Kick-off: self-levelling power wheelchair

We are starting a power wheelchair for one rider, with a seat that lifts and stays level when the chair drives on a slope. It will not climb stairs. Our customers are mobility dealers and hospital loan fleets. They hand one chair to many riders, carry it in ordinary cars and repair it themselves. Plan for 1,500 a year. This is a premium product.

Ratings and fixed interfaces:
- Rider 150 kg, 6 km/h, 440 W of drive power, 25.2 V supply.
- The dealers' charger stays: 29.4 V, 4 A, with a third pin that must inhibit driving.
- Loads: 600 N on an armrest, 600 N on the footplate, 250 N m on the backrest either way.

Targets:
- Climb 1 in 12 continuously and 10 degrees briefly, with the seat level at driving height. Hold on 10 degrees without power.
- Stay upright facing up 1 in 12 in every seat position the controls allow.
- Cross 30 mm thresholds and travel 20 km on a charge.
- Cushion top at 520 mm or lower for transfers and 670 mm or higher for conversation. At least 15 degrees of tilt at any height, and 30 degrees of recline.
- At driving height, no more than 1,200 mm long and 700 mm wide, turning round within a 1.9 m circle.
- No more than 80 kg with its battery, and separable for a car without tools.
- Splash protection to IPX4, for use indoors and on the street.

We have machining, sheet-metal, tube, welding, moulding and coating departments, and established suppliers for castings, forgings, extrusions, gears, heat treatment, upholstery, electronics and standard components.

# The design

**What the rider and the ramp ask**

The rider weighs 1,470 N. I allow 71 kg for the chair, so 221 kg moves. On 1 in 12 the slope takes 180 N and rolling about 43 N at an assumed 2%. On 127 mm wheels that is 223 × 0.127 / 2 = 14.2 N m each. Ten degrees takes 419 N, or 26.6 N m each. The seat needs two powered motions, lift and pitch, because lifting alone won't keep it level.

**Lifting without losing the middle of the chair**

A telescopic column is the obvious lift. For 150 mm of stroke with equal overlap it is about 300 mm long when closed. With the cushion at 520 mm and 133 mm of seat structure, that leaves 87 mm to the floor. The column then fills the space the battery wants, and the seat rises straight up.

I choose two hinged members. A long upper arm carries the front wheels at its nose and the seat at its tail. A lower frame carries the drive wheels and is hinged to the arm just behind the nose. Opening them through 48 degrees raises the seat pivot by 283 mm and moves it from 49 to 162 mm ahead of the rear axle. That helps against tipping backward as the rider rises. The price is a wheelbase that shortens from 656 to 599 mm.

**Two actuators, sized at the lowest seat**

At the lowest, level seat the rider puts about 400 N m on the main pivot, counting the front wheels' reaction. The lift actuator's lever is 113 mm there, so it pushes about 3.5 kN. With the seat's own weight, tilt and recline I estimate 6.2 kN, still to be tested, and buy a 7 kN self-locking unit. It uses 100 mm of its 105 mm stroke.

With the seat level, the pitch actuator has an 83 mm lever at driving height but only 60 mm at the lowest seat. The rider's 1,470 N acts 170 mm ahead of the seat pivot: 250 N m / 0.060 m = 4.2 kN. The seat brings it near 5 kN, so I take 6 kN.

Both actuators have 14 mm pins in 42CrMo4. At 7 kN a pin bends under 3.5 kN × 11 mm, which gives about 143 MPa. The main pivot is a 20 mm shaft in flanged dry bushes.

**Casting the two big members**

The lower frame and upper arm combine beams, actuator lugs and pivot seats. Weldments would need many plates, and their bores would still have to be machined after welding. I sand-cast both in A356, heat-treated to T6, with cores for the beams. Pivots are bored from each side, and the frame's lugs are reamed through a plugged hole in its left beam. The arm has no such hole, so its lugs need an angle head between the beams. The seat dock, swing arms, crossmember, hubs, motor housings and footplate are smaller and suit gravity dies with drafted walls.

**Driving and holding**

Driving the wheels directly would need a motor with 17 N m of its own. A motor giving 2.3 N m at 1,000 rpm, through an 8:1 planetary set, delivers that torque at 125 rpm, which is about 220 W a wheel at 6.0 km/h. The peak is 45 N m a wheel. Each drive wheel runs on a double-row 40 × 68 mm bearing.

A spring-applied 6 N m brake sits on each rotor shaft. Through the gears it holds 48 N m a wheel; 10 degrees needs 24. It has a hand release for pushing.

Each drive hangs on a rubber torsion spring 91 mm from the axle. Its 8 degrees give about 12 mm of travel.

**Turning round in a hallway**

Castors of 254 mm with 60 mm of trail sweep circles 374 mm across. Two side by side take 748 mm, more than the chair's width. Castors of 150 mm fit, but a 30 mm threshold then needs a push of 1.33 times the wheel load, against 0.85 at 254 mm.

I use fixed 254 mm front wheels with twelve free rollers around each rim, which let the nose move sideways. They cost more parts, and 24 rollers must be kept clean. Each roller is rubber on a nylon core, with two needle bearings on a case-hardened stud. Coil-over shocks give the front wheels about 18 mm of travel.

**Seat, back and legs**

Two extruded side rails, 35 × 53 mm, and three extruded cross beams bolt into a frame. Extrusion gives the beams a solid web for their end screws. Two ties between the rear and middle beams take the backrest's moment as a pair of forces, so neither beam is twisted.

The back frame is 22 × 1.5 mm steel tube, bent and welded. A locking gas spring holds the recline. Its lever is about 75 mm at its shortest, so 250 N m asks 3.3 kN of its 6 kN locking force. A buckle lets spring and back fold forward together.

The legrest hangs against a stop and swings forward freely. As the seat comes down, an acetal skid rides on the arm's nose and lifts the legrest over the front module. A locked legrest would jam there. The footplate adjusts through 193 mm in two stages, by 20 mm at a time and once by 33 mm between the stages. The shins lock no further out: with the seat level and the springs pressed in, the next hole would leave 63 − 20 − 18 = 25 mm under the legrest, too little for a 30 mm threshold. Unlocked, they still slide out by 80 mm, which brings the second stage's buttons below the tubes. Left there, the legrest touches the floor with the seat level, so it must be locked again before driving.

**Covers and sheet parts**

At 1,500 a year moulds are justified for the caps, covers and mudguards. I use ASA outdoors and flame-retardant grades around the battery and board. Walls are mostly 2.5 mm, with draft along the pull. Flat levers, plates and hooks are laser-cut, so changing them needs no tool.

**Power and cables**

Forty-nine cells give 25.2 V × 23.8 Ah = 600 Wh, or 30 Wh/km over 20 km. The battery slides in from behind, and tapered pins align its plug before the blades meet. The drive board lies above it on an aluminium bridge that takes its heat. The hood over it is not sealed, so the board is varnished on both sides and over its soldered leads, but not on its plugs' contacts or under the thermal pads.

One trunk runs through the lower frame, round the main pivot and up the arm to a keyed plug under the seat. The stop key drops a separate line that feeds the relay and brakes, so stopping does not depend on the processor. The charging socket carries the inhibit pin.

A switch on a back post opens when the back is reclined 12 degrees. The seat then returns to level and the wheels are braked.

**Building it and taking it apart**

The lower frame takes the anti-tip gear and the battery dock first. The drives are built up from their housings and hung on the frame. Arm, actuators and seat dock follow, then the front module, seat, legrest, cushions and battery. The hood goes on last, after the board is set up under power.

For a car, the battery has a thumb latch and the front module a sprung latch. The seat slides out of keyholes once its plug is drawn and a clamp lever is screwed out. The legrest comes off when two hand nuts are undone and their pivot screws drawn.

**Check against the brief**

- Rider, speed and power: 6.0 km/h and 2 × 220 W are met by calculation. Strength under the 150 kg rider is to be tested.
- 1 in 12: 14.2 of 17 N m. Torque met; heating to be tested.
- 10 degrees: 26.6 of 45 N m. Torque met. The 30 A battery limit slows the chair to about 4.5 km/h at 70% efficiency, and how long it can climb is to be tested.
- Level seat: met at driving height, with 12 degrees available uphill. At the lowest seat there is no uphill reserve, so the seat must rise first.
- Holding without power: brake torque met, 48 against 24 N m. Only the rear wheels are braked, so tyre grip facing downhill is to be tested.
- Upright on 1 in 12: missed until the back has a lock. I estimate 11 degrees or more in held positions, to be tested, but only 6 for about 4 s if the back is let down during full tilt. 1 in 12 takes 4.8 of those 6, so before release the chair must get a lock that keeps the back from being let down while the seat is tilted. How the tilt is to block the recline lever is to be worked out.
- Thresholds: to be tested. At driving height, with the seat level and the legrest locked at its longest and at its first stop, it clears the floor by about 63 mm. With the springs pressed in, 63 − 18 = 45 mm remain, 15 mm more than a 30 mm threshold needs. The frame's tail is lower and keeps 56 − 12 = 44 mm. Climbing from a standstill is predicted to fail: with half of the 221 kg assumed on each axle, the front wheels bear about 930 N on the step's edge and need a push of 0.85 × 930 = 790 N, and the rear wheels need 51 N m each, but the drives peak at 709 N and 45 N m. Either a run-up must be shown to be enough, or the drives need more peak torque. Riders who need more than 506 mm from cushion to footplate are not served.
- Range: to be tested.
- Cushion height: met, 465 to 748 mm unloaded.
- Tilt and recline: met, 20 degrees at any height and 45 degrees.
- Size: met with the back upright and the seat near level, about 1,025 × 616 mm over headlamps and controller. At full tilt, or fully reclined, the length misses by about 20 mm with the legrest at its first stop, and by more with it swung out. With the controller swung aside the width misses too, at about 830 mm. Is it enough for you if the chair keeps within 1,200 × 700 mm with the back upright, the seat near level and the controller in front?
- Turning: met, about 1.64 m with the seat level and the legrest at its first stop, and 1.76 m with it longest and 30 degrees out. Tilting the seat brings the latter to about 1.79 m at most.
- Mass: my own budget of 63.3 kg is overrun. The estimate is about 71 kg, inside 80 kg, to be weighed.
- Armrest, footplate and back loads: to be tested.
- Separation without tools: met, by the latches, clamp lever and hand nuts above. The largest piece, frame and arm with the drives, has to be lifted into the car, and its weight is still to be worked out.
- Repair by dealers: not shown yet. Brakes and actuators are held by screws and pins, but bearings are pressed in, so the work and tools needed are to be tried out.
- Charger: met, with the inhibit pin wired.
- IPX4: missed. The hood is not sealed, and under it the drive board is varnished but its plugs are open. Before release they must be sealed, and the chair tested; whether such plugs fit under the board is to be worked out.
- Cost: not costed.

The seat comes in one size, which is a real limit for loan fleets. The model still lacks the lock for the back and the drive board's sealed plugs.

design.py (build123d, millimetres) builds the pieces and their assembly, and ends with product, the parts list, where each made piece names the folder of its shop programs. Its other words: bodies: what moves as one, the first standing still; joins: how the copies of a body hold; joints: a tree, each at 0 in the pose drawn; stops: copies that meet at the end of a range; loops: pins that close a linkage; couples: gears, screws, belts and cables; followers: pushed along until they touch; rolls: how it runs on the floor; rocks: how it rocks; springs: their two ends; cables: drawn only; order: each copy with the way it comes from, and how far; show: about six seconds of the product at work; along: threaded on before the wire is fixed; bends: pressed aside as the other moves; seat: steadied by a rider; carries: the load of its use; yearly: how many are made in a year; spec: the ratings, loads, sizes and flows of such a product; drives: what moves each axis; tools: tool points with their payload. Part 1 of 6:

FILE: design.py
"""Self-levelling power wheelchair. x forward from the rear axle, y to the rider's left, z up; w is the distance from the centre plane."""

import math
from collections import namedtuple
from functools import cache

from build123d import *


# ---------------------------------------------------------------- axes
WHEEL_R = 127
REAR_AXLE = (0, WHEEL_R)
FRONT_AXLE = (646, WHEEL_R)
MAIN_PIVOT = (405, 182)
SEAT_PIVOT = (87, 420)
SEAT_TILT = 5
BACK_HINGE = (-28, 147)  # on the seat
BACK_LEAN = 8  # from square to the seat
POST_PIVOT, POST_LEAN = (81, 58), 18  # on the seat
LEG_PIVOT, LEG_RAKE = (375, -23), 6  # on the seat
BATTERY_FACE, BATTERY_DIP = (-80, 188), 13
LIFT_FOOT, LIFT_EYE = (300, 118), (128, 372)
PITCH_FOOT, PITCH_EYE = (452, 196), (114, 8)  # the eye on the seat
SWING_PIVOT = (515, 97)
SHOCK_FOOT, SHOCK_EYE = (466, 131), (588, 161)
TORSION_PIVOT = (90, 112)
LIFT_RANGE, PITCH_RANGE, RECLINE_RANGE = (-19, 29), (-35, 17), (-37, 8)
WALL = 2.5  # mouldings
CAST_WALL = 5
X, Y, Z = Vector(1, 0, 0), Vector(0, 1, 0), Vector(0, 0, 1)
SIDES = (-1, 1)  # right, left


def pitched(place, angle=0, y=0):
    """A frame at (x, z), turned nose down by angle."""
    return Location((place[0], y, place[1]), (0, angle, 0))


WORLD = Location()
SEAT = pitched(SEAT_PIVOT, -SEAT_TILT)
BACK = SEAT * pitched(BACK_HINGE, -BACK_LEAN)
POST = SEAT * pitched(POST_PIVOT, POST_LEAN)
LEG = SEAT * pitched(LEG_PIVOT, -LEG_RAKE)
BATTERY = pitched(BATTERY_FACE, BATTERY_DIP)


# ---------------------------------------------------------------- sketches and features
def polar(r, angle, centre=(0, 0)):
    return centre[0] + r * math.cos(math.radians(angle)), centre[1] + r * math.sin(math.radians(angle))


def ring_of(count, r, start=0, centre=(0, 0)):
    return [polar(r, start + 360 * k / count, centre) for k in range(count)]


def xz(place, y=0):
    return Vector(place[0], y, place[1])


def seen(frame, place):
    """Where (x, z) of a frame lies in the side view."""
    p = (frame * Pos(xz(place))).position
    return p.X, p.Z


def side(w):
    """The sketch plane (x, z) at w to the right; it faces outward."""
    return Plane.XZ.offset(w)


def box_of(x0, x1, y0, y1, r=0):
    return [(x0, y0, r), (x1, y0, r), (x1, y1, r), (x0, y1, r)]


def corners(points, inset=0):
    """For each corner (x, y, radius) of an outline drawn inward by inset: where its round starts, its middle and its end."""
    ps = [Vector(p[0], p[1]) for p in points]
    hand = math.copysign(1, sum(a.cross(b).Z for a, b in zip(ps, ps[1:] + ps[:1])))
    rows = []
    for k, p in enumerate(ps):
        u, v = (p - ps[k - 1]).normalized(), (ps[(k + 1) % len(ps)] - p).normalized()
        turn = math.atan2(u.cross(v).Z, u.dot(v))
        r = points[k][2] if len(points[k]) > 2 else 0
        r = r and max(r - inset * hand * math.copysign(1, turn), 0.5)
        rows.append((p + Z.cross(u + v) * (hand * inset / (1 + u.dot(v))), u, v, abs(turn), r * math.tan(abs(turn) / 2)))
    room = [min(1, ((b[0] - a[0]).length - 0.2) / max(a[4] + b[4], 1e-9)) for a, b in zip(rows, rows[1:] + rows[:1])]
    out = []
    for k, (p, u, v, turn, cut) in enumerate(rows):
        cut *= min(room[k - 1], room[k])
        out.append((p - u * cut, p + (v - u).normalized() * (cut * math.tan(turn / 4)), p + v * cut) if cut > 1e-6 else (p, None, p))
    return out


def outline(points, inset=0):
    """A sketch of straight lines and rounded corners."""
    rounds, edges = corners(points, inset), []
    for (a, middle, b), following in zip(rounds, rounds[1:] + rounds[:1]):
        edges += [Edge.make_three_point_arc(a, middle, b)] if middle is not None else []
        edges.append(Edge.make_line(b, following[0]))
    face = Face(Wire(edges))
    return face if face.normal_at().Z > 0 else -face


def disc(d, centre=(0, 0)):
    return Face(Wire.make_circle(d / 2, Plane((*centre, 0))))


def slot(a, b, d):
    """A straight slot from a to b."""
    a, b = Vector(*a), Vector(*b)
    u = (b - a).normalized() * (d / 2)
    n = Z.cross(u)
    return Face(Wire([Edge.make_line(a - n, b - n), Edge.make_three_point_arc(b - n, b + u, b + n), Edge.make_line(b + n, a + n), Edge.make_three_point_arc(a + n, a - u, a - n)]))


def arc_slot(r, start, end, d, centre=(0, 0)):
    """A curved slot, counter-clockwise from start to end."""
    at, arc, middle = lambda radius, angle: polar(radius, angle, centre), Edge.make_three_point_arc, (start + end) / 2
    lo, hi = r - d / 2, r + d / 2
    return Face(Wire([arc(at(hi, start), at(hi, middle), at(hi, end)), arc(at(hi, end), polar(d / 2, end + 90, at(r, end)), at(lo, end)),
                      arc(at(lo, end), at(lo, middle), at(lo, start)), arc(at(lo, start), polar(d / 2, start - 90, at(r, start)), at(hi, start))]))


def strip(line, t, r):
    """The section of sheet t thick, bent along a centre line with inside radius r."""
    ps = [Vector(*p) for p in line]
    ways = [(b - a).normalized() for a, b in zip(ps, ps[1:])]
    faces = []
    for hand in (1, -1):
        points = []
        for k, p in enumerate(ps):
            u, v = ways[max(k - 1, 0)], ways[min(k, len(ways) - 1)]
            q, turn = p + Z.cross(u + v) * (hand * t / 2 / (1 + u.dot(v))), u.cross(v).Z * hand
            points.append((q.X, q.Y, 0 if abs(turn) < 1e-9 else r if turn > 0 else r + t))
        faces.append(points)
    return outline(faces[0] + faces[1][::-1])


def sketch(shape):
    return shape if isinstance(shape, (Face, Compound)) else outline(shape)


def pad(plane, shape, start, end, mode=Mode.ADD):
    """Extrudes a sketch (or several) from start to end along the plane's normal."""
    shapes = shape if isinstance(shape[0] if isinstance(shape, list) else None, (Face, Compound, list)) else [shape]
    return extrude([plane.offset(start) * sketch(s) for s in shapes], amount=end - start, dir=plane.z_dir, mode=mode)


def cut(plane, shape, start, end):
    return pad(plane, shape, start, end, Mode.SUBTRACT)


def tapered(plane, points, levels, inset=0):
    """An outline lofted through levels (height, how far drawn in): walls with draft and bevelled edges."""
    return Solid.make_loft([(plane.offset(h) * outline(points, inset + i)).outer_wire() for h, i in levels], ruled=True)


def stacked(plane, sections, inset=0):
    """A loft through (height, outline) sections."""
    return Solid.make_loft([(plane.offset(h) * outline(points, inset)).outer_wire() for h, points in sections], ruled=True)


def upright(points, a, b, way=1):
    """A cast lug between y = a and b that stands (1) or hangs (-1); its cheeks have a degree of draft."""
    root, tip = [pick(p[1] * way for p in points) * way for pick in (min, max)]
    near, far, lean = min(a, b), max(a, b), abs(tip - root) * math.tan(math.radians(1))
    wedge = Solid.extrude(Plane.YZ.offset(-300) * outline([(near, root), (far, root), (far - lean, tip), (near + lean, tip)]), X * 1200)
    return Solid.extrude(side(-near + 1) * outline(points), Y * (far - near + 2)) & wedge


def turned(profile, mode=Mode.ADD, arc=360):
    """Revolves a half section (r, z, corner radius) about z."""
    return revolve(Plane.XZ * sketch(profile), Axis.Z, arc, mode=mode)


def spun(profile):
    return Solid.revolve(Plane.XZ * sketch(profile), 360, Axis.Z)


def rod(at, along, d, length):
    return Solid.make_cylinder(d / 2, length, Plane(Vector(at), z_dir=Vector(along)))


def shaft_profile(steps, bore=0, chamfer=0.5):
    """Half section of a shaft of steps (diameter, from, to), with a lead-in at each end."""
    points = [p for d, a, b in steps for p in ((d / 2, a), (d / 2, b))]
    (r0, z0), (r1, z1) = points[0], points[-1]
    return [(bore / 2, z0), (r0 - chamfer, z0), (r0, z0 + chamfer), *points[1:-1], (r1, z1 - chamfer), (r1 - chamfer, z1), (bore / 2, z1)]


PITCH = {3: 0.5, 4: 0.7, 5: 0.8, 6: 1, 8: 1.25, 10: 1.5, 12: 1.75}
CLEAR = {3: 3.4, 4: 4.5, 5: 5.5, 6: 6.6, 8: 9, 10: 11}
Bore = namedtuple("Bore", "at along d depth kind", defaults=[""])  # kind: drilled through, "ream", "tap", "blind" for a blind thread, or "dowel" for a blind reamed hole


def drill(holes):
    """Cuts a table of holes. A blind thread is drilled three pitches deeper."""
    tools = []
    for at, along, d, depth, kind in holes:
        if kind == "blind":
            core, deep = (d - PITCH[d]) / 2, depth + 3 * PITCH[d]
            tools.append(Plane(Vector(at), z_dir=Vector(along)) * spun([(0, 0), (d / 2, 0), (d / 2, depth), (core, depth), (core, deep), (0, deep + 0.6 * core)]))
        elif kind == "dowel":
            core, deep = d / 2 - 0.15, depth + 0.5
            tools.append(Plane(Vector(at), z_dir=Vector(along)) * spun([(0, 0), (d / 2, 0), (d / 2, depth), (core, depth), (core, deep), (0, deep + 0.6 * core)]))
        else:
            tools.append(rod(at, along, d, depth))
    if tools:
        add(tools, mode=Mode.SUBTRACT)


def inward(places, w, d, depth, kind="", sides=SIDES):
    """Holes at (x, z), drilled toward the centre plane from w."""
    return [Bore(xz(p, s * w), Y * -s, d, depth, kind) for s in sides for p in places]


def downward(places, z, d, depth, kind="", way=-1):
    return [Bore(Vector(*p, z), Z * way, d, depth, kind) for p in places]


def other_hand(part):
    """The piece for the left side."""
    with BuildPart() as p:
        add(part.mirror(Plane.XZ))
    return p.part


# ---------------------------------------------------------------- standard parts
SOCKET_HEAD = {3: 5.5, 4: 7, 5: 8.5, 6: 10, 8: 13, 12: 18}
BUTTON_HEAD = {3: (5.7, 1.65), 4: (7.6, 2.2), 5: (9.5, 2.75), 6: (10.5, 3.3), 8: (14, 4.4)}
KEY = {3: 2, 4: 2.5, 5: 3, 6: 4, 8: 5, 12: 10}
LOCK_NUT = {5: (8, 5), 6: (10, 7), 8: (13, 9.2)}


@cache
def make_screw(kind, d, length):
    """ISO 4762 cap screw, ISO 7380 button screw or pan-head tapping screw."""
    across, high = {"Cap": lambda: (SOCKET_HEAD[d], d), "Button": lambda: BUTTON_HEAD[d], "Tapping": lambda: (1.9 * d, 0.8 * d)}[kind]()
    crown = [(across / 2, high - 0.1 * d), (across / 2 - 0.1 * d, high)] if kind == "Cap" else [(across / 2, 0.3 * high), (0.42 * across, 0.7 * high), (0.27 * across, high)]
    tip = (0.1 * d, 0.8 * d) if kind == "Tapping" else (0.4 * d, 0.6)
    with BuildPart() as p:
        turned([(0, -length), (tip[0], -length), (d / 2, tip[1] - length), (d / 2, 0), (across / 2, 0), *crown, (0, high)])
        cut(Plane.XY, ring_of(6, KEY.get(d, 2) / math.sqrt(3)), 0.45 * high, high)
    return p.part


@cache
def make_lock_nut(d):
    flats, high = LOCK_NUT[d]
    with BuildPart() as p:
        pad(Plane.XY, ring_of(6, flats / math.sqrt(3)), 0, 0.74 * high)
        pad(Plane.XY, disc(0.92 * flats), 0, high)
        cut(Plane.XY, disc(d), 0, high)
    return p.part


@cache
def make_ring(bore, outside, width):
    """Washers, bearing rings and seals."""
    with BuildPart() as p:
        turned(box_of(bore / 2, outside / 2, 0, width))
    return p.part


@cache
def make_race(bore, outside, width, outer):
    split = bore + 0.32 * (outside - bore)
    return make_ring(split + 0.2, outside, width) if outer else make_ring(bore, split, width)


@cache
def make_bush(bore, outside, length, flange, thick):
    """Flanged dry bush; the flange stands on z = 0."""
    with BuildPart() as p:
        turned([(bore / 2, -length), (outside / 2, -length), (outside / 2, 0), (flange / 2, 0), (flange / 2, thick), (bore / 2, thick)])
    return p.part


@cache
def make_dowel(d, length):
    with BuildPart() as p:
        turned(shaft_profile([(d, 0, length)]))
    return p.part


def tie_shaft(d, length, thread, depth=16):
    """A shaft along z about its middle, tapped at both ends."""
    with BuildPart() as p:
        turned(shaft_profile([(d, -length / 2, length / 2)]))
        drill([Bore(Z * (s * length / 2), Z * -s, thread, depth, "blind") for s in SIDES] if thread else [])
    return p.part


def sleeve(bore, d, length):
    with BuildPart() as p:
        turned(shaft_profile([(d, 0, length)], bore, 0.3))
    return p.part


TorsionSpring = namedtuple("TorsionSpring", "r wire turns wide angles legs")  # mean radius, whole turns, and where its legs point


def spring_tip(spring, k):
    way = 1 - 2 * k
    return Vector(*polar(spring.legs[k], spring.angles[k], polar(spring.r, spring.angles[k] + 90 * way)), -way * spring.wide / 2)


def torsion_spring(spring):
    turns = spring.turns + (180 + spring.angles[1] - spring.angles[0]) / 360
    coil = Edge.make_helix(spring.wide / turns, spring.wide, spring.r, (0, 0, -spring.wide / 2)).rotate(Axis.Z, spring.angles[0] + 90)
    with BuildPart() as p:
        sweep(Plane(coil @ 0, z_dir=coil % 0) * disc(spring.wire), coil, is_frenet=True)
        add([rod(coil @ k, (coil % k) * (2 * k - 1), spring.wire, spring.legs[k]) for k in (0, 1)])
    return p.part


# ---------------------------------------------------------------- lower frame
FRAME_IN, FRAME_FORK, FRAME_OUT = 86, 110, 130
FRAME_NOSE = [(*polar(37 * math.sqrt(2), 27.5 + a, MAIN_PIVOT), 36) for a in (45, -45)]
FRAME_BEAM = [(50, 64, 14), (50, 172, 14), (135, 162, 100), (292, 145, 22), (328, 183, 60), *FRAME_NOSE, (296, 83, 110), (140, 95, 20), (122, 64, 14)]
FRAME_LEVELS = [(FRAME_IN, 0), (119, 0.9), (FRAME_OUT, 9)]
FRAME_ARM_ROOM = [(270, 175), (306, 141, 8), (332, 141, 8), (332, 50), (480, 50), (480, 260), (270, 260)]
FRAME_FLOOR = [(128, 97), (285, 87, 60), (322, 99, 4), (329, 139, 3), (320, 139, 3), (315, 103, 5), (284, 93, 55), (128, 103)]
FRAME_TAIL, TAIL_T = [(-62, 72, 8), (-62, 119, 4), (56, 150), (56, 66), (-2, 55, 20)], 10
BATTERY_HALF, BATTERY_LONG, BATTERY_DRAFT, CRADLE_TOP = 65, 195, 1.7, -65.5  # in the battery's frame
SOCKET_Z, SOCKET_WINDOW, DOCK_WALL = -22, (31, 10), (201, 207)
SOCKET_SCREWS = [(s * 39, SOCKET_Z) for s in SIDES]
CRADLE = [(24, CRADLE_TOP), (DOCK_WALL[0], CRADLE_TOP, 1), (DOCK_WALL[0], -6, 2), (DOCK_WALL[1], -6, 2), (DOCK_WALL[1], -36, 3), (226, -36), (226, -42), (DOCK_WALL[1], -42, 3), (DOCK_WALL[1], -71.5, 5), (24, -71.5)]  # under the battery
RUNNER, RUNNER_W = [(24, -68), (24, CRADLE_TOP), (34, -64.9), (DOCK_WALL[0] + 1, -63.3), (DOCK_WALL[0] + 1, -68)], (34, 46)  # two runners follow the case's draft, and bear its nose
NOSE_GUIDE, GUIDE_TOP = [(134, 67.5, 1), (166, 64.4, 30), (DOCK_WALL[0] + 1, 64.1), (DOCK_WALL[0] + 1, 70), (134, 72, 1)], -46  # a funnel centres the nose before the plug's pins arrive
CORE_WINDOWS = [(170, 129), (235, 122)]  # they also pass the cables
LUG_IN, LUG_OUT, PIN_D, EYE_D = 11.5, 20.5, 14, 28  # actuator clevises, with room for cheeks as cast
TORSION_D = 40
TORSION_SCREWS = ring_of(4, 31, 45, TORSION_PIVOT)
ANTI_TIP_BOLTS = [(-47, 85), (-6, 71)]
BRIDGE_SCREWS = [(a, s * 78) for a in (45, 110) for s in SIDES]
PIVOT_SEAT, ARM_BOSS, BUSH_FLANGE, END_PLAY = 121, 106.2, 1.8, 0.1
PIVOT_SLEEVE = (20, 25.06, PIVOT_SEAT - ARM_BOSS - BUSH_FLANGE - END_PLAY)  # pressed in flush with the bored seat, it is the arm's thrust face
# The left beam has a plugged hole through which the lift's lugs are reamed
FRAME_HOLES = [*inward([MAIN_PIVOT], FRAME_OUT, 46, FRAME_OUT - PIVOT_SEAT, "seat"), *inward([MAIN_PIVOT], PIVOT_SEAT, 25, PIVOT_SEAT - FRAME_FORK, "ream"),
               *inward([TORSION_PIVOT], FRAME_OUT, TORSION_D, FRAME_OUT - FRAME_IN, "seat"), *inward(TORSION_SCREWS, FRAME_OUT, 6, 14, "blind"),
               *inward(ANTI_TIP_BOLTS, FRAME_IN + TAIL_T, CLEAR[8], TAIL_T), *inward([LIFT_FOOT], FRAME_OUT, 19, FRAME_OUT - FRAME_IN, sides=(1,)), Bore(xz(LIFT_FOOT, LUG_OUT), -Y, PIN_D, 2 * LUG_OUT, "ream"),
               *[Bore((BATTERY * Pos(a, y, CRADLE_TOP)).position, Plane(BATTERY).z_dir * -1, 5, 6, "tap") for a, y in BRIDGE_SCREWS],
               *[Bore((BATTERY * Pos(DOCK_WALL[1], *c)).position, Plane(BATTERY).x_dir * -1, 4, DOCK_WALL[1] - DOCK_WALL[0], "tap") for c in SOCKET_SCREWS]]


def frame_beam():
    """The right beam: a hollow box with a faceted outer face."""
    with BuildPart() as room:
        add(tapered(side(0), FRAME_BEAM, [(FRAME_IN + CAST_WALL, 5), (117, 5.7), (FRAME_OUT - CAST_WALL, 11.5)]))
        cut(side(0), [disc(62, MAIN_PIVOT), disc(TORSION_D + 12, TORSION_PIVOT), *[disc(15, s) for s in TORSION_SCREWS], box_of(327, 337, 50, 260)], 0, FRAME_OUT)
        cut(side(0), outline(FRAME_ARM_ROOM, -CAST_WALL) & outline(box_of(200, 332, 40, 270)), 0, FRAME_FORK + CAST_WALL)
    with BuildPart() as p:
        add(tapered(side(0), FRAME_BEAM, FRAME_LEVELS))
        add(room.part, mode=Mode.SUBTRACT)
        cut(side(0), FRAME_ARM_ROOM, 0, FRAME_FORK)
        cut(side(0), [disc(26, c) for c in CORE_WINDOWS], 0, 100)
        add(Plane(xz(TORSION_PIVOT, -FRAME_OUT), z_dir=Y) * Solid.make_cone(18, 17, FRAME_OUT - FRAME_IN), mode=Mode.SUBTRACT)
        add(Plane(xz(MAIN_PIVOT, -FRAME_OUT), z_dir=Y) * Solid.make_cone(21.5, 21, 7.5), mode=Mode.SUBTRACT)
        add(tapered(side(0), FRAME_TAIL, [(FRAME_IN, 0), (FRAME_IN + TAIL_T, 0.3)]))
    return p.part


@cache
def make_lower_frame(holes=True):
    beam = frame_beam()
    with BuildPart() as p:
        add([beam, beam.mirror(Plane.XZ)])
        pad(side(0), FRAME_FLOOR, -FRAME_IN - 1, FRAME_IN + 1)
        pad(Plane(BATTERY * side(0).location), CRADLE, -FRAME_IN - 1, FRAME_IN + 1)
        for s in SIDES:
            pad(side(0), [(270, 91), (283, 134, 15), (324, 134), (319, 100), (290, 90)], s * LUG_IN, s * LUG_OUT)
            pad(Plane(BATTERY * side(0).location), RUNNER, s * RUNNER_W[0], s * RUNNER_W[1])
            pad(Plane(BATTERY), [(x, s * w, *r) for x, w, *r in NOSE_GUIDE], CRADLE_TOP - 2, GUIDE_TOP)
        half, high = SOCKET_WINDOW
        cut(Plane(BATTERY * Plane.YZ.location), box_of(-half, half, SOCKET_Z - high, SOCKET_Z + high, 3), DOCK_WALL[0] - 1, DOCK_WALL[1] + 1)  # 3 mm of room all round the socket
        drill(FRAME_HOLES if holes else [])
    return p.part


PIVOT_SHAFT = (19.95, 2 * PIVOT_SEAT, 8)
PIVOT_CUP = [(4.25, 0), (22.4, 0), (22.9, 0.5), (22.9, 9.5), (22.4, 10), (21, 10), (21, 5), (21.6, 5), (21.6, 2.5), (4.25, 2.5)]  # the cap snaps into its groove
PIVOT_CAP = [(0, 10), (20, 10), (20.8, 9), (20.9, 4.9), (21.45, 4.9), (21.47, 3.8), (20.7, 2.7), (19, 2.7), (18.8, 8.2, 0.6), (0, 8.2)]


@cache
def make_pivot_shaft():
    return tie_shaft(*PIVOT_SHAFT)


@cache
def make_pivot_sleeve():
    return sleeve(*PIVOT_SLEEVE)


@cache
def make_pivot_cup():
    with BuildPart() as p:
        turned(PIVOT_CUP)
    return p.part


@cache
def make_pivot_cap():
    with BuildPart() as p:
        turned(PIVOT_CAP)
    return p.part


CLEVIS_PIN = [(18, -3, 0), (PIN_D - 0.04, 0, 42.5), (12, 42.5, 43.85), (PIN_D - 0.04, 43.85, 47)]  # groove for a DIN 6799 clip


@cache
def make_clevis_pin():
    with BuildPart() as p:
        turned(shaft_profile(CLEVIS_PIN))
    return p.part


@cache
def make_e_clip():
    with BuildPart() as p:
        turned(box_of(6, 11.5, 0, 1.3))
        cut(Plane.XY, box_of(0, 12, -5.1, 5.1), 0, 1.3)
    return p.part


# ---------------------------------------------------------------- upper arm
ARM_IN, ARM_RECESS, ARM_OUT = 82, 103, 108
ARM_BEAM = [(63, 438, 10), (63, 394, 16), (318, 217, 80), (397, 128, 20), (399, 106, 9), (490, 106, 10), (507, 160, 20), (505, 190, 25), (427, 253, 300), (255, 359, 600), (103, 438, 40)]
ARM_LEVELS = [(ARM_IN, 0), (101, 0.5), (ARM_OUT, 6)]
ARM_CREASE = [(285, 217), (412, 224, 40), (520, 155), (520, 90), (285, 90)]
BELLY = pitched((190, 306), 34.8)  # along the arm's lower edge
ARM_TAIL_WEB = [seen(BELLY, (-150, 0)), seen(BELLY, (-95, 0)), (112, 380, 6), (124, 390, 3), (122, 397, 3), (69, 400)]  # a solid bar, on which the lift pushes
ARM_NOSE_WALL = [(472, 215), (503, 189, 20), (505, 161), (496, 161), (487, 168, 4), (486, 184, 10), (470, 198, 4), (467, 208)]  # the pitch actuator pushes on it, and the lifted latch passes under it
NOSE_PINS = [(420, 119), (472, 142)]
NOSE_PEGS = [(440, 134), (463, 162)]
BELLY_SCREWS = [(a, s * 72) for a in (-40, 120) for s in SIDES]
TAIL_SCREWS = [(a, s * 17) for a in (-124, -108) for s in SIDES]
DOCK_HALF = 78
SEAT_SLEEVE = (14, 17.05, ARM_OUT - 7 - DOCK_HALF - BUSH_FLANGE - END_PLAY)  # pressed in flush with the bored seat, it is the dock's thrust face
ARM_HOLES = [*inward([MAIN_PIVOT], ARM_OUT, 23, ARM_OUT - ARM_IN, "ream"), *inward([MAIN_PIVOT], ARM_OUT, 42, ARM_OUT - ARM_BOSS, "seat"),
             *inward([SEAT_PIVOT], ARM_OUT, 19, 7, "seat"), *inward([SEAT_PIVOT], ARM_OUT, 17, ARM_OUT - ARM_IN, "ream"),
             *inward(NOSE_PINS, ARM_RECESS, 10, ARM_RECESS - ARM_IN, "ream"), *inward(NOSE_PEGS, ARM_RECESS, 5, 6)]
ARM_HOLES += inward([LIFT_EYE, PITCH_FOOT], ARM_OUT, 19, 13, "seat", (1,))  # plugged holes in the left beam, through which the lugs are reamed
ARM_LUG_HOLES = [Bore(xz(c, LUG_OUT), -Y, PIN_D, 2 * LUG_OUT, "ream") for c in (LIFT_EYE, PITCH_FOOT)]
ARM_HOLES += [Bore((BELLY * Pos(a, y, 3)).position, Plane(BELLY).z_dir, 4, 6, "tap") for a, y in BELLY_SCREWS]
ARM_HOLES += [Bore((BELLY * Pos(a, y, 0)).position, Plane(BELLY).z_dir, 6, 10, "blind") for a, y in TAIL_SCREWS]


def arm_beam():
    """The right beam: a channel that is open toward the middle."""
    with BuildPart() as room:
        add(tapered(side(0), ARM_BEAM, [(ARM_IN - 1, 6), (98, 6.8), (ARM_OUT - 6, 10)]))
        cut(side(0), outline(ARM_CREASE, -6), ARM_RECESS - 6, ARM_OUT)
        cut(side(0), [disc(38, MAIN_PIVOT), disc(30, SEAT_PIVOT), *[disc(22, c) for c in NOSE_PINS], ARM_TAIL_WEB], 0, ARM_OUT)
        for a in (-70, 40, 150):
            cut(Plane(BELLY * side(0).location), box_of(a, a + CAST_WALL, -10, 120), 92, ARM_OUT)
    with BuildPart() as p:
        add(tapered(side(0), ARM_BEAM, ARM_LEVELS))
        add(tapered(side(0), ARM_CREASE, [(ARM_RECESS, 0), (ARM_OUT + 1, -4)]), mode=Mode.SUBTRACT)
        add(room.part, mode=Mode.SUBTRACT)
        add(Plane(xz(MAIN_PIVOT, 1 - ARM_RECESS), z_dir=-Y) * Solid.make_cone(20, 19, ARM_OUT - ARM_RECESS + 1))
        add([Plane(xz(c, -ARM_OUT), z_dir=Y) * Solid.make_cone(r, r - 0.6, ARM_OUT - ARM_IN) for c, r in ((MAIN_PIVOT, 9.5), (SEAT_PIVOT, 5.6))], mode=Mode.SUBTRACT)
        pad(Plane(BELLY), [box_of(a - 8, a + 8, -ARM_IN - 3, -64, 2.5) for a in (-40, 120)], 3, 9)
    return p.part


@cache
def make_upper_arm(holes=True):
    beam = arm_beam()
    with BuildPart() as p:
        add([beam, beam.mirror(Plane.XZ)])
        pad(side(0), [ARM_TAIL_WEB, ARM_NOSE_WALL], -ARM_RECESS + 3, ARM_RECESS - 3)
        for s in SIDES:
            pad(side(0), [[(103, 376), (119, 395), (151, 380, 15), (134, 350, 15), (110, 365)], [(470, 213), (437, 213, 15), (433, 182, 15), (499, 165), (499, 188)]], s * LUG_IN, s * LUG_OUT)
        drill(ARM_HOLES + ARM_LUG_HOLES if holes else [])
    return p.part


BELLY_PANEL = [(-58, -81, 4), (140, -81, 10), (140, 81, 10), (-58, 81, 4), (-58, 27, 4), (62, 27, 20), (62, -27, 20), (-58, -27, 4)]
BELLY_FACETS = [[(-22, s * 36, 3), (60, s * 36, 3), (100, s * 50, 3), (84, s * 70, 3), (-4, s * 70, 3)] for s in SIDES]


@cache
def make_belly_cover():
    """Closes the arm from below, round the lift actuator."""
    with BuildPart() as p:
        add(tapered(Plane.XY, BELLY_PANEL, [(3 - WALL, 0.2), (3, 0)]))
        for facet in BELLY_FACETS:
            add(tapered(Plane.XY, facet, [(-6, 6), (1, 0)]))
            add(tapered(Plane.XY, facet, [(WALL - 6, 7.2), (3, 1.6)]), mode=Mode.SUBTRACT)
        cut(Plane.XY, [disc(CLEAR[4], c) for c in BELLY_SCREWS], 0, 4)
    return p.part


NOSE_COVER = [(402, 109, 4), (402, 126, 4), (462, 182, 8), (488, 168, 6), (488, 117, 5), (470, 109, 10)]
NOSE_RIBS = [slot((448 - 9 * k, 154 - 11 * k), (476, 154 - 11 * k), 3) for k in range(3)]


@cache
def make_nose_cover_right():
    with BuildPart() as p:
        add(tapered(side(0), NOSE_COVER, [(ARM_RECESS, 0), (105, 0), (ARM_OUT, 3)]))
        add(tapered(side(0), NOSE_COVER, [(ARM_RECESS, 3), (ARM_OUT - WALL, 4.5)]), mode=Mode.SUBTRACT)
        pad(side(0), NOSE_RIBS, ARM_OUT, ARM_OUT + 0.6)
        add([Plane(xz(c, 4.5 - ARM_RECESS), z_dir=-Y) * spun([(1.1, 0), (2.36, 0), (2.47, 7), (1, 7)]) for c in NOSE_PEGS])
    return p.part


@cache
def make_nose_cover_left():
    return other_hand(make_nose_cover_right())


NOSE_PIN = [(9.98, 1 - ARM_RECESS, ARM_IN), (10.03, ARM_IN, ARM_RECESS - 1)]  # it slides through the right beam and the collars, and is pressed into the left beam


@cache
def make_seat_sleeve():
    return sleeve(*SEAT_SLEEVE)


@cache
def make_nose_pin():
    with BuildPart() as p:
        turned(shaft_profile(NOSE_PIN))
    return p.part


# ---------------------------------------------------------------- actuators, along z from the foot's eye
LIFT_TUBE, PITCH_TUBE, PUSH_ROD = 238, 298, 20


def actuator_frame(foot, eye):
    return Plane(xz(foot), x_dir=Y.cross(xz(eye) - xz(foot)), z_dir=xz(eye) - xz(foot)).location


LIFT_LENGTH = math.dist(LIFT_FOOT, LIFT_EYE)
PITCH_LENGTH = math.dist(PITCH_FOOT, seen(SEAT, PITCH_EYE))


@cache
def make_lift_actuator():
    """Worm drive: the motor lies across the chair."""
    with BuildPart() as p:
        pad(side(0), slot((0, 0), (0, 30), EYE_D), -10, 10)
        turned([(0, 24), (21, 24), (25, 30), (25, 92), (21, 100), (16, 100), (16, LIFT_TUBE), (0, LIFT_TUBE)])
        add(stacked(Plane.XY, [(z, box_of(back, 17, -19, 19, 11)) for z, back in ((84, -24), (96, -29), (LIFT_TUBE - 22, -29), (LIFT_TUBE - 5, -17))]))
        add(Plane((-8, -12, 70), z_dir=-Y) * spun([(0, 0), (31, 0), (31, 62, 5), (17, 64), (15, 72, 2), (0, 72)]))
        add(rod((-20, 27, 40), Z, 22, 70))
        drill([Bore((0, 10, 0), -Y, PIN_D + 0.04, 20), Bore((0, 0, LIFT_TUBE), -Z, PUSH_ROD + 0.1, 190)])
    return p.part


@cache
def make_pitch_actuator():
    """Spur drive: the motor lies beside the tube."""
    with BuildPart() as p:
        pad(side(0), slot((0, 0), (0, 34), EYE_D), -10, 10)
        add(tapered(Plane.XY, box_of(-25, 25, -62, 26, 20), [(27, 5), (33, 0), (72, 0), (78, 3), (150, 4), (158, 9)]))
        pad(Plane.XY, disc(32), 150, PITCH_TUBE)
        drill([Bore((0, 10, 0), -Y, PIN_D + 0.04, 20), Bore((0, 0, PITCH_TUBE), -Z, PUSH_ROD + 0.1, 200)])
    return p.part


@cache
def make_push_rod():
    """From its eye back along -z."""
    with BuildPart() as p:
        pad(Plane.XY, disc(PUSH_ROD), -195, -14)
        pad(side(0), [disc(EYE_D), box_of(-10, 10, -16, 0)], -10, 10)
        drill([Bore((0, 10, 0), -Y, PIN_D + 0.04, 20)])
    return p.part


# ---------------------------------------------------------------- battery and dock, in the battery's frame
BATTERY_SECTION = box_of(-BATTERY_HALF, BATTERY_HALF, -BATTERY_HALF, BATTERY_HALF, 8)
LID_DEEP, HANDLE_SCREWS = 12, (47.5, -42)
LATCH_HALF, LATCH_LOW, LATCH_FACE, LATCH_PUSH = 11, 52, 4, 4
LID_LAP, LID_BEAD = (3, 1.3), box_of(-22, 22, -61, 70, 5)  # depth and thickness of the lid's tongue; the raised frame round the handle
CELL_GRID, CELL_HOLDERS = [(20.5 * j, 20.5 * k) for j in range(-2, 3) for k in range(-2, 3)], ((18, 24), (85, 94), (155, 161))
LID_SCREWS, LID_LUG = [(a * 55, b * 31) for a in SIDES for b in SIDES], 3  # from the cell block into the lid's bosses
CELL_FEET = [(a * 50, b * 50) for a in SIDES for b in SIDES]  # screwed to the case's nose
PLUG_BODY, BLADES, GUIDE_PINS = (28, 6), (-9, 0, 9), [(s * 22, SOCKET_Z) for s in SIDES]
BRIDGE_LINE, BRIDGE_T, BRIDGE_SPAN = [(-85, -64.5), (-67, -64.5), (-67, 67), (67, 67), (67, -64.5), (85, -64.5)], 2, (8, 128)
BOARD_X, BOARD_Y, BOARD_Z, BOARD_T = (6.5, 75), 81, 72, 2.4  # drive board
BOARD_SCREWS = [(13, 0), (52, 0), (47.3, -50), (47.3, 50)]
PLUG_Y, MOTOR_PLUG, LIFT_PLUG, TRUNK_PLUG = 74.25, 23.5, 62.8, 58.6  # under the board's ends
CHARGE_PLUG = (70.5, 24)  # on top of the board
HEADER_DEEP, CLIP_Z = 11.8, (30, 36)  # a mated plug reaches 24 mm under the board, and has 12 more above its cable clip to be drawn off
BATTERY_NOTCH, BATTERY_PADS = (49, 70, 12), [(62, 22), (52, 22)]
HOOD_SCREWS = [(112, s * 40) for s in SIDES]


def battery_body(inset=0):
    return tapered(Plane.YZ, BATTERY_SECTION, [(LID_DEEP - bool(inset), 0), (BATTERY_LONG - 5 - inset / 2, BATTERY_DRAFT), (BATTERY_LONG - inset, 6)], inset)


def across_plug(grow):
    half, high = PLUG_BODY
    return box_of(-half - grow, half + grow, SOCKET_Z - high - grow, SOCKET_Z + high + grow, 2)


@cache
def make_battery_case():
    deep, thick = LID_LAP
    with BuildPart() as p:
        add(battery_body())
        add(battery_body(WALL), mode=Mode.SUBTRACT)
        cut(Plane.YZ, outline(BATTERY_SECTION, WALL - thick + 0.05), LID_DEEP, LID_DEEP + deep)  # the step for the lid's tongue
        cut(Plane.YZ, [outline(across_plug(0.1)), *[disc(CLEAR[4], c) for c in CELL_FEET]], BATTERY_LONG - WALL, BATTERY_LONG)
    return p.part


def lid_body(inset=0):
    return tapered(Plane.YZ, BATTERY_SECTION, [(inset, 3), (3 + inset / 2, 0.3), (LID_DEEP + bool(inset), 0)], inset)


@cache
def make_battery_lid():
    (deep, thick), boss = LID_LAP, CELL_HOLDERS[0][0]
    with BuildPart() as p:
        add(lid_body())
        add(lid_body(WALL), mode=Mode.SUBTRACT)
        pad(Plane.YZ, outline(BATTERY_SECTION, WALL - thick + 0.15) - outline(BATTERY_SECTION, WALL + 0.02), LID_DEEP, LID_DEEP + deep - 0.2)
        add([Plane((0, *c), z_dir=X) * spun([(1.6, WALL), (4.4, WALL), (4.2, boss), (1.75, boss)]) for c in LID_SCREWS])
        pad(Plane.YZ, (outline(LID_BEAD) - outline(LID_BEAD, 1.5)) & outline(BATTERY_SECTION, 3.5), -1, 0)
        cut(Plane.YZ, [disc(4.5, (0, z)) for z in HANDLE_SCREWS], -1, 4)
        cut(Plane.YZ, box_of(-LATCH_HALF, LATCH_HALF, LATCH_LOW, 70), -1, LID_DEEP + deep)
        cut(Plane.YZ, box_of(-56, -25, 36, 52, 1), -1, 0.4)  # for the label
    return p.part


@cache
def make_latch_case():
    with BuildPart() as p:
        pad(side(0), [(0.3, LATCH_LOW), (LID_DEEP, LATCH_LOW), (LID_DEEP, BATTERY_HALF), (3, BATTERY_HALF - 0.3), (0.3, BATTERY_HALF - 3)], -LATCH_HALF, LATCH_HALF)
        cut(side(0), [box_of(LATCH_FACE - 0.1, 7.7, 57 - LATCH_PUSH, 66), box_of(-1, 5, 58.4 - LATCH_PUSH, 61)], -8.1, 8.1)
    return p.part


@cache
def make_latch_bolt():
    """The thumb presses its tab down on the handle; its ramp slips under the hood."""
    with BuildPart() as p:
        pad(side(0), [(LATCH_FACE, 57), (7.6, 57), (7.6, BATTERY_HALF), (LATCH_FACE + 0.4, 69), (LATCH_FACE, 69), (LATCH_FACE, 61), (-16, 61, 1), (-16, 58.4, 1), (LATCH_FACE, 58.4)], -8, 8)
    return p.part


HANDLE_ROWS = [(0, box_of(-13, 13, -58, 54, 5)), (-30, box_of(-12, 12, -34, 53.2, 5)), (-35, box_of(-9, 9, -28, 49, 4))]
HANDLE_GAP = [(1, 40), (-20, 39, 6), (-20, -20, 6), (1, -35)]


def handle_body(inset=0):
    return stacked(Plane.YZ, [(x + (bool(inset), inset / 2, inset)[k], section) for k, (x, section) in enumerate(HANDLE_ROWS)], inset)


@cache
def make_battery_handle():
    """A bow of channel section with a thumb rest on its shoulder."""
    with BuildPart() as p:
        add(handle_body())
        add(handle_body(WALL).cut(*[Solid.make_cone(4.1, 4.5, 40, Plane((0, 0, z), z_dir=-X)) for z in HANDLE_SCREWS]), mode=Mode.SUBTRACT)
        cut(side(0), HANDLE_GAP, -14, 14)
        add(tapered(Plane.YZ, box_of(-7, 7, 20, 40, 3), [(-34.5, 0), (-36, 0.5)]))
        add([Solid.make_cone(1.75, 1.44, deep, Plane((0, 0, z), z_dir=-X)) for z, deep in zip(HANDLE_SCREWS, (31.5, 15))], mode=Mode.SUBTRACT)
    return p.part


@cache
def make_cell_block():
    """49 cells 18650 in two decks, 7 in series and 7 side by side, with protection board and fuse. Its three holders bear on all four walls of the case"""
    (first, _), _, (_, last) = CELL_HOLDERS
    with BuildPart() as p:
        for start, end in CELL_HOLDERS:
            half = BATTERY_HALF - WALL - BATTERY_DRAFT * (end - LID_DEEP) / (BATTERY_LONG - 5 - LID_DEEP) - 0.1
            pad(Plane.YZ, box_of(-half, half, -half, half, 7), start, end)
        cut(Plane.YZ, [slot((y, z), (1.2 * y, z), 10) for y, z in LID_SCREWS], first + LID_LUG, last)
        cut(Plane.YZ, [disc(4.5, c) for c in LID_SCREWS], first, last)
        for deck, start in enumerate((22, 92)):
            pad(Plane.YZ, [disc(18.4, c) for c in CELL_GRID[deck:]], start, start + 65)
        pad(Plane.YZ, box_of(-42, 42, -34, 42, 3), last, 170)
        pad(Plane.YZ, [disc(10, c) for c in GUIDE_PINS], 170, BATTERY_LONG - 12)  # these two back the plug
        pad(Plane.YZ, [disc(11, c) for c in CELL_FEET], last, BATTERY_LONG - WALL)
        cut(Plane.YZ, [disc(4, c) for c in CELL_FEET], BATTERY_LONG - 15, BATTERY_LONG)
    return p.part


@cache
def make_battery_plug():
    """Its tapered pins enter 6 mm ahead of the blades, and take up 3 mm of offset"""
    with BuildPart() as p:
        pad(Plane.YZ, across_plug(0), BATTERY_LONG - WALL, BATTERY_LONG)
        pad(Plane.YZ, across_plug(3), BATTERY_LONG - 12, BATTERY_LONG - WALL)
        pad(Plane.YZ, [box_of(y - 3, y + 3, SOCKET_Z - 0.5, SOCKET_Z + 0.5) for y in BLADES], BATTERY_LONG, BATTERY_LONG + 8)
        add([Plane((BATTERY_LONG, *c), z_dir=X) * spun([(0, 0), (3.5, 0), (3.5, 10), (1.2, 14), (0, 14)]) for c in GUIDE_PINS])
    return p.part


@cache
def make_battery_socket():
    """Its flange bears on the battery's side of the dock's wall, and floats 1.5 mm on the two bushed eyes"""
    near, far = DOCK_WALL
    with BuildPart() as p:
        pad(Plane.YZ, box_of(-45, 45, SOCKET_Z - 13, SOCKET_Z + 13, 4), BATTERY_LONG, near)
        pad(Plane.YZ, box_of(3 - SOCKET_WINDOW[0], SOCKET_WINDOW[0] - 3, SOCKET_Z + 3 - SOCKET_WINDOW[1], SOCKET_Z - 3 + SOCKET_WINDOW[1], 2), near, far + 5)
        cut(Plane.YZ, [box_of(y - 3.2, y + 3.2, SOCKET_Z - 0.48, SOCKET_Z + 0.48) for y in BLADES], BATTERY_LONG, BATTERY_LONG + 10)
        cut(Plane.YZ, [box_of(y - 3.8, y + 3.8, SOCKET_Z - 1.3, SOCKET_Z + 1.3) for y in BLADES], BATTERY_LONG, BATTERY_LONG + 1)
        add([Plane((BATTERY_LONG, *c), z_dir=X) * spun([(0, 0), (4.6, 0), (3.6, 1), (3.6, 15), (0, 15)]) for c in GUIDE_PINS], mode=Mode.SUBTRACT)
        cut(Plane.YZ, [disc(CLEAR[4], c) for c in SOCKET_SCREWS], BATTERY_LONG, near)
        cut(Plane.YZ, [disc(9, c) for c in SOCKET_SCREWS], BATTERY_LONG, near - 3)
    return p.part


@cache
def make_dock_bridge():
    """Guides the battery and cools the drive board"""
    with BuildPart() as p:
        pad(Plane.YZ, strip(BRIDGE_LINE, BRIDGE_T, 2), *BRIDGE_SPAN)
        cut(Plane.XY, [disc(CLEAR[5], c) for c in BRIDGE_SCREWS], -70, -60)
        cut(Plane.XY, [disc(4.2, c) for c in BOARD_SCREWS] + [disc(5.4, c) for c in HOOD_SCREWS], 60, 70)
    return p.part


HOOD_TOP = 76.5
HOOD_SKIRT = [(-62, box_of(-3, 136, -102, 102, 14)), (HOOD_TOP - 8, box_of(-0.5, 133.5, -99.5, 99.5, 14)), (HOOD_TOP, box_of(3, 127, -93, 93, 12))]
HOOD_TOWER = [(-30, box_of(-70, 19, -92, 92, 13)), (0, box_of(-60, 18, -90, 90, 13)), (14, box_of(-54, 13, -84, 84, 14)), (22, box_of(-46, 11, -66, 66, 14)), (26, box_of(-38, 9, -30, 30, 12))]
HOOD_HUMP = [(20, box_of(-46, 4, -23, 23, 7)), (39, box_of(-39, -5, -17, 17, 6)), (42, box_of(-36, -8, -14, 14, 5))]
HOOD_LEVEL = Plane(BATTERY.inverse() * Pos(0, 0, 264))
CHARGE_PORT = HOOD_LEVEL.location * Plane((-41.95, 0, 31), x_dir=Y, z_dir=(-19, 0, 7)).location
SOCKET_GRIP = 2.9
HOOD_HOLES = [Bore(CHARGE_PORT.position + Plane(CHARGE_PORT).z_dir, Plane(CHARGE_PORT).z_dir * -1, 13, 6)]


def hood_body(inset=0):
    lower = lambda sections: [(h - inset * (k == len(sections) - 1) - inset * 0.6 * (0 < k < len(sections) - 1), s) for k, (h, s) in enumerate(sections)]
    skirt = [(HOOD_SKIRT[0][0] - bool(inset), HOOD_SKIRT[0][1]), *lower(HOOD_SKIRT)[1:]]
    return stacked(Plane.XY, skirt, inset).fuse(stacked(HOOD_LEVEL, lower(HOOD_TOWER), inset), stacked(HOOD_LEVEL, lower(HOOD_HUMP), inset))


@cache
def make_dock_hood(holes=True):
    with BuildPart() as p:
        add(hood_body())
        add(hood_body(WALL), mode=Mode.SUBTRACT)
        cut(Plane.YZ, [(-68.5, -70), (68.5, -70), (66, 66, 8), (-66, 66, 8)], -10, 8)
        cut(Plane.YZ, [(-86, -70), (86, -70), (83, 66, 8), (-83, 66, 8)], 120, 140)
        cut(side(0), [(118, -70), (122, 22, 6), (140, 22), (140, -70)], -110, 110)
        cut(side(0), [(62, -70), (63, 8, 8), (87, 8, 8), (88, -70)], -110, 110)  # motor leads
        add(tapered(Plane.XY, box_of(0.5, LATCH_FACE - 0.4, -10, 10), [(66, 0.1), (71, 0)]))  # the battery latch catches here
        for c in HOOD_SCREWS:
            add(Pos(*c) * spun([(0, 70), (5.2, 70), (5, HOOD_TOP - 1), (0, HOOD_TOP - 1)]))
        cut(Plane.XY, [disc(CLEAR[4], c) for c in HOOD_SCREWS], 60, 80)
        drill(HOOD_HOLES if holes else [])
    return p.part


@cache
def make_charging_socket():
    with BuildPart() as p:
        turned([(0, -14), (6.4, -14), (6.4, -6), (7.1, -SOCKET_GRIP), (6.4, -SOCKET_GRIP), (6.4, 0), (7.7, 0), (7.2, 1.2), (5.5, 1.2), (5.2, -7), (0, -7)])
    return p.part

@cache
def make_drive_board():
    x, y, wide = BATTERY_NOTCH
    with BuildPart() as p:
        pad(Plane.XY, box_of(*BOARD_X, -BOARD_Y, BOARD_Y, 3), 0, BOARD_T)
        cut(Plane.XY, box_of(x - wide / 2, x + wide / 2, y, BOARD_Y + 5, 2), 0, BOARD_T)
        cut(Plane.XY, [disc(3.2, c) for c in BOARD_SCREWS] + [disc(3.6, c) for c in BATTERY_PADS], 0, BOARD_T)
    return p.part


@cache
def make_gap_pad():
    """Leads the transistors' heat from the board into the bridge"""
    with BuildPart() as p:
        pad(Plane.XY, box_of(10, 73, -5, 5, 1), 68, BOARD_Z)
    return p.part


@cache
def make_cable_clip(d):
    """About its cable, with its foot toward -y on the bridge's wall"""
    r = d / 2 + 1.5
    with BuildPart() as p:
        pad(Plane.XY, outline([(-r, 68 - PLUG_Y), (r, 68 - PLUG_Y), (r, r, r - 0.2), (-r, r, r - 0.2)]) - disc(d), *CLIP_Z)
    return p.part


@cache
def make_standoff():
    with BuildPart() as p:
        turned([(1.5, 0), (2.4, 0), (2.4, 0.4), (2.1, 0.4), (2.1, 6), (1.5, 6)])
    return p.part


@cache
def make_clinch_nut():
    with BuildPart() as p:
        turned([(2, -0.9), (2.75, -0.9), (2.75, 0), (3.95, 0), (3.95, 2), (2, 2)])
    return p.part


# ---------------------------------------------------------------- anti-tip gear
TIP_AXLE, TIP_ROLLER, TIP_W, TIP_T = (-215, 101), (50, 20), 100, 6
TIP_ARM = [(9, 58, 10), (9, 82, 10), (-50, 104, 60), (-74, 110.5, 12), (-86, 119, 12), (-184, 119, 14), (-200, 131, 10), (-230, 126, 18), (-230, 88, 12), (-140, 87, 100), (-56, 66, 60)]  # 1050 N on a roller give 100 MPa at its root
TIP_JOG = [(12, TIP_T / 2 - FRAME_IN), (-90, TIP_T / 2 - FRAME_IN), (-135, -TIP_W - TIP_T / 2), (-235, -TIP_W - TIP_T / 2)]
TIP_BAR = [(9.9, -TIP_W, -TIP_W + 21), (18, -TIP_W + 21, TIP_W - 21), (9.9, TIP_W - 21, TIP_W)]


@cache
def make_anti_tip_arm_right():
    with BuildPart() as blank:
        pad(Plane.XY, strip(TIP_JOG, TIP_T, 9), 50, 140)
        pad(side(0), TIP_ARM, 60, 120, Mode.INTERSECT)
    with BuildPart() as p:
        thicken(blank.faces().filter_by(lambda face: face.normal_at().Y > 0.8), -TIP_T)
        cut(side(0), [disc(CLEAR[6], TIP_AXLE), *[disc(CLEAR[8], c) for c in ANTI_TIP_BOLTS]], 60, 120)
    return p.part


@cache
def make_anti_tip_arm_left():
    return other_hand(make_anti_tip_arm_right())


@cache
def make_anti_tip_bar():
    with BuildPart() as p:
        turned(shaft_profile(TIP_BAR))
        drill([Bore(Z * (s * TIP_W), Z * -s, 6, 14, "blind") for s in SIDES])
    return p.part


@cache
def make_anti_tip_roller():
    d, wide = TIP_ROLLER
    with BuildPart() as p:
        turned([(5, 0), (d / 2, 0, 7), (d / 2, wide, 7), (5, wide)])
    return p.part


# ---------------------------------------------------------------- rear drive: z along the axle, outward; x forward, y up
PLATE_IN, PLATE_OUT = 170, 178
DRIVE_PIVOT = (TORSION_PIVOT[0], TORSION_PIVOT[1] - WHEEL_R)
DRIVE_PLATE = [(-72, -68, 40), (-72, 80, 55), (24, 80, 4), (26, 110, 16), (60, 110, 16), (64, 30, 20), (116, 6, 22), (116, -42, 22), (50, -68, 30)]
MOTOR_SCREWS, BRAKE_SCREWS = ring_of(6, 57, 30), ring_of(3, 29, 90)
MOTOR_DOWELS = ring_of(2, 57)  # they centre the end shield on the housing
DOWEL_GRIP, DOWEL_PLAY = 0.01, 0.05  # a dowel is pressed into one piece, and slides in the other
CORE_SQUARE = 24  # the torsion core's end, in a broached hole
GUARD_SCREWS = [(-42, 58), (0, 72), (43, 96)]
COVER_SCREWS = [(-30, -50), (26, -48), (-20, 66)]
MOTOR_LEAD, LAMP_LEAD, HALL_LEAD = (33.5, 28), (12, 88), (43, 30)  # the last by radius and angle
LEAD_HOLE, PHASE_LEAD, SENSOR_LEAD, PHASE_D, SENSOR_D = 15, (32, 30.5), (36.5, 23.5), 8, 3
ROTOR_BEARING, HUB_BEARING, GRIP = (12, 28, 8), (40, 68, 21), 0.02  # 6001 and double-row 3008, and the interference of their outer rings
HUB_BEARING_Z, CIRCLIP, SEAL_Z = (233.3, 233.3 + HUB_BEARING[2]), (71, 2.5), 228.5  # groove and thickness of DIN 472 68
ROTOR_SEAT, HUB_SEAT, SPIGOT = (ROTOR_BEARING[1] - GRIP) / 2, (HUB_BEARING[1] - GRIP) / 2, (HUB_BEARING[0] - 0.01) / 2
PLATE_HOLES = [*downward([(0, 0)], PLATE_OUT, 2 * ROTOR_SEAT, 8, "seat"), *downward(BRAKE_SCREWS + GUARD_SCREWS + COVER_SCREWS, PLATE_OUT, 4, 8, "tap"), *downward(MOTOR_SCREWS, PLATE_OUT, CLEAR[5], 8),
               *downward(MOTOR_DOWELS, PLATE_OUT, 5 - DOWEL_GRIP, 8, "ream")]
STATOR_D, STATOR_Z, ROTOR_D, MOTOR_FLOOR, SPIGOT_END = 102, (189, 209), 62, 221, 255.8
MOTOR_HOUSING = [(STATOR_D / 2 + 0.5, PLATE_OUT), (63, PLATE_OUT), (62.6, 193, 3), (57, 198, 4), (56.2, 227, 6), (24, 227), (23.95, 228), (22, 228), (22, HUB_BEARING_Z[0]), (SPIGOT, HUB_BEARING_Z[0]), (SPIGOT, SPIGOT_END - 0.5), (19.5, SPIGOT_END),
                 (7, SPIGOT_END), (7, 226), (12, 226), (12, 225), (ROTOR_SEAT, 225), (ROTOR_SEAT, 217), (18, 217), (19, MOTOR_FLOOR), (STATOR_D / 2 - 2.4, MOTOR_FLOOR), (STATOR_D / 2 - 2, STATOR_Z[1]), (STATOR_D / 2, STATOR_Z[1]), (STATOR_D / 2, PLATE_OUT + 0.5)]
CARRIER_SCREWS, CARRIER_DOWELS, HALL_SCREWS, HALL_PLUG = ring_of(3, 13.5, 60), ring_of(3, 14), ring_of(3, 40, 90), (40.5, 168)  # the dowels take the reducer's torque
PLANETS, PLANET_Z, TEETH = ring_of(3, 27), (263.5, 272.5), (12, 42, 96)  # the planets run above the heads of the carrier's screws
HOUSING_HOLES = [*downward(MOTOR_SCREWS, PLATE_OUT, 5, 10, "blind", 1), *downward(MOTOR_DOWELS, PLATE_OUT, 5 + DOWEL_PLAY, 8.5, "dowel", 1), *downward(CARRIER_SCREWS, SPIGOT_END, 5, 14, "blind"),
                 *downward(CARRIER_DOWELS, SPIGOT_END, 6 - DOWEL_GRIP, 12.5, "dowel"), *downward(HALL_SCREWS, MOTOR_FLOOR, 3, 6, "tap", 1)]
ROTOR_SHAFT = [(10, 142, PLATE_IN), (12.01, PLATE_IN, PLATE_OUT), (16.04, PLATE_OUT, 217), (12.01, 217, 225), (11, 225, 260), (5.96, 260, 273)]
SHAFT_FLAT, SUN_FLAT = (4, 142, 166), (2.48, 260, 273)  # for the brake disc and the sun gear
RING_SCREWS, RIM_SCREWS, TYRE_KEYS = ring_of(6, 59, 0), ring_of(6, 82, 30), ring_of(6, 92.5, 30)  # the tyre's ribs lie in grooves of the rim
RIM_R, TYRE_Z, HUB_FACE, GEAR_FACE = 90, (232, 283), 276, 260
CIRCLIP_GROOVE = (HUB_BEARING_Z[1], HUB_BEARING_Z[1] + CIRCLIP[1] + 0.15)
REAR_HUB = [(26.5, SEAL_Z), (39, SEAL_Z, 2), (40, 234, 2), (96, 233), (96, 237), (RIM_R, 237), (RIM_R, HUB_FACE - 1), (RIM_R - 1, HUB_FACE), (85.5, HUB_FACE), (84.5, 240, 3), (58.2, 240, 3), (57.6, GEAR_FACE), (53, GEAR_FACE), (53, 257.5), (52.2, 257.5),
            (51.8, 240, 3), (40.5, 240, 3), (40, GEAR_FACE), (HUB_SEAT + 0.5, GEAR_FACE), (HUB_SEAT, GEAR_FACE - 0.5), (HUB_SEAT, CIRCLIP_GROOVE[1]), (CIRCLIP[0] / 2, CIRCLIP_GROOVE[1]), (CIRCLIP[0] / 2, CIRCLIP_GROOVE[0]),
            (HUB_SEAT, CIRCLIP_GROOVE[0]), (HUB_SEAT, HUB_BEARING_Z[0]), (25.99, HUB_BEARING_Z[0]), (25.99, SEAL_Z + 0.5)]
REAR_HUB_HOLES = [*downward(RING_SCREWS, GEAR_FACE, 5, 10, "blind"), *downward(RIM_SCREWS, HUB_FACE, 5, 10, "blind")]
RIM_BORE, GEAR_RATIO = 150, TEETH[2] / TEETH[0]
REAR_CAP = [(0, 284.5), (95, 284.5, 3), (97, 281.2), (97, 279.4), (94.8, 279.4), (93.4, 282.2, 1), (54.8, 282.2), (54.6, 270.05), (53.3, 270.05), (52.6, 272.4), (53.1, 272.95), (53, 282.2), (0, 282.2)]
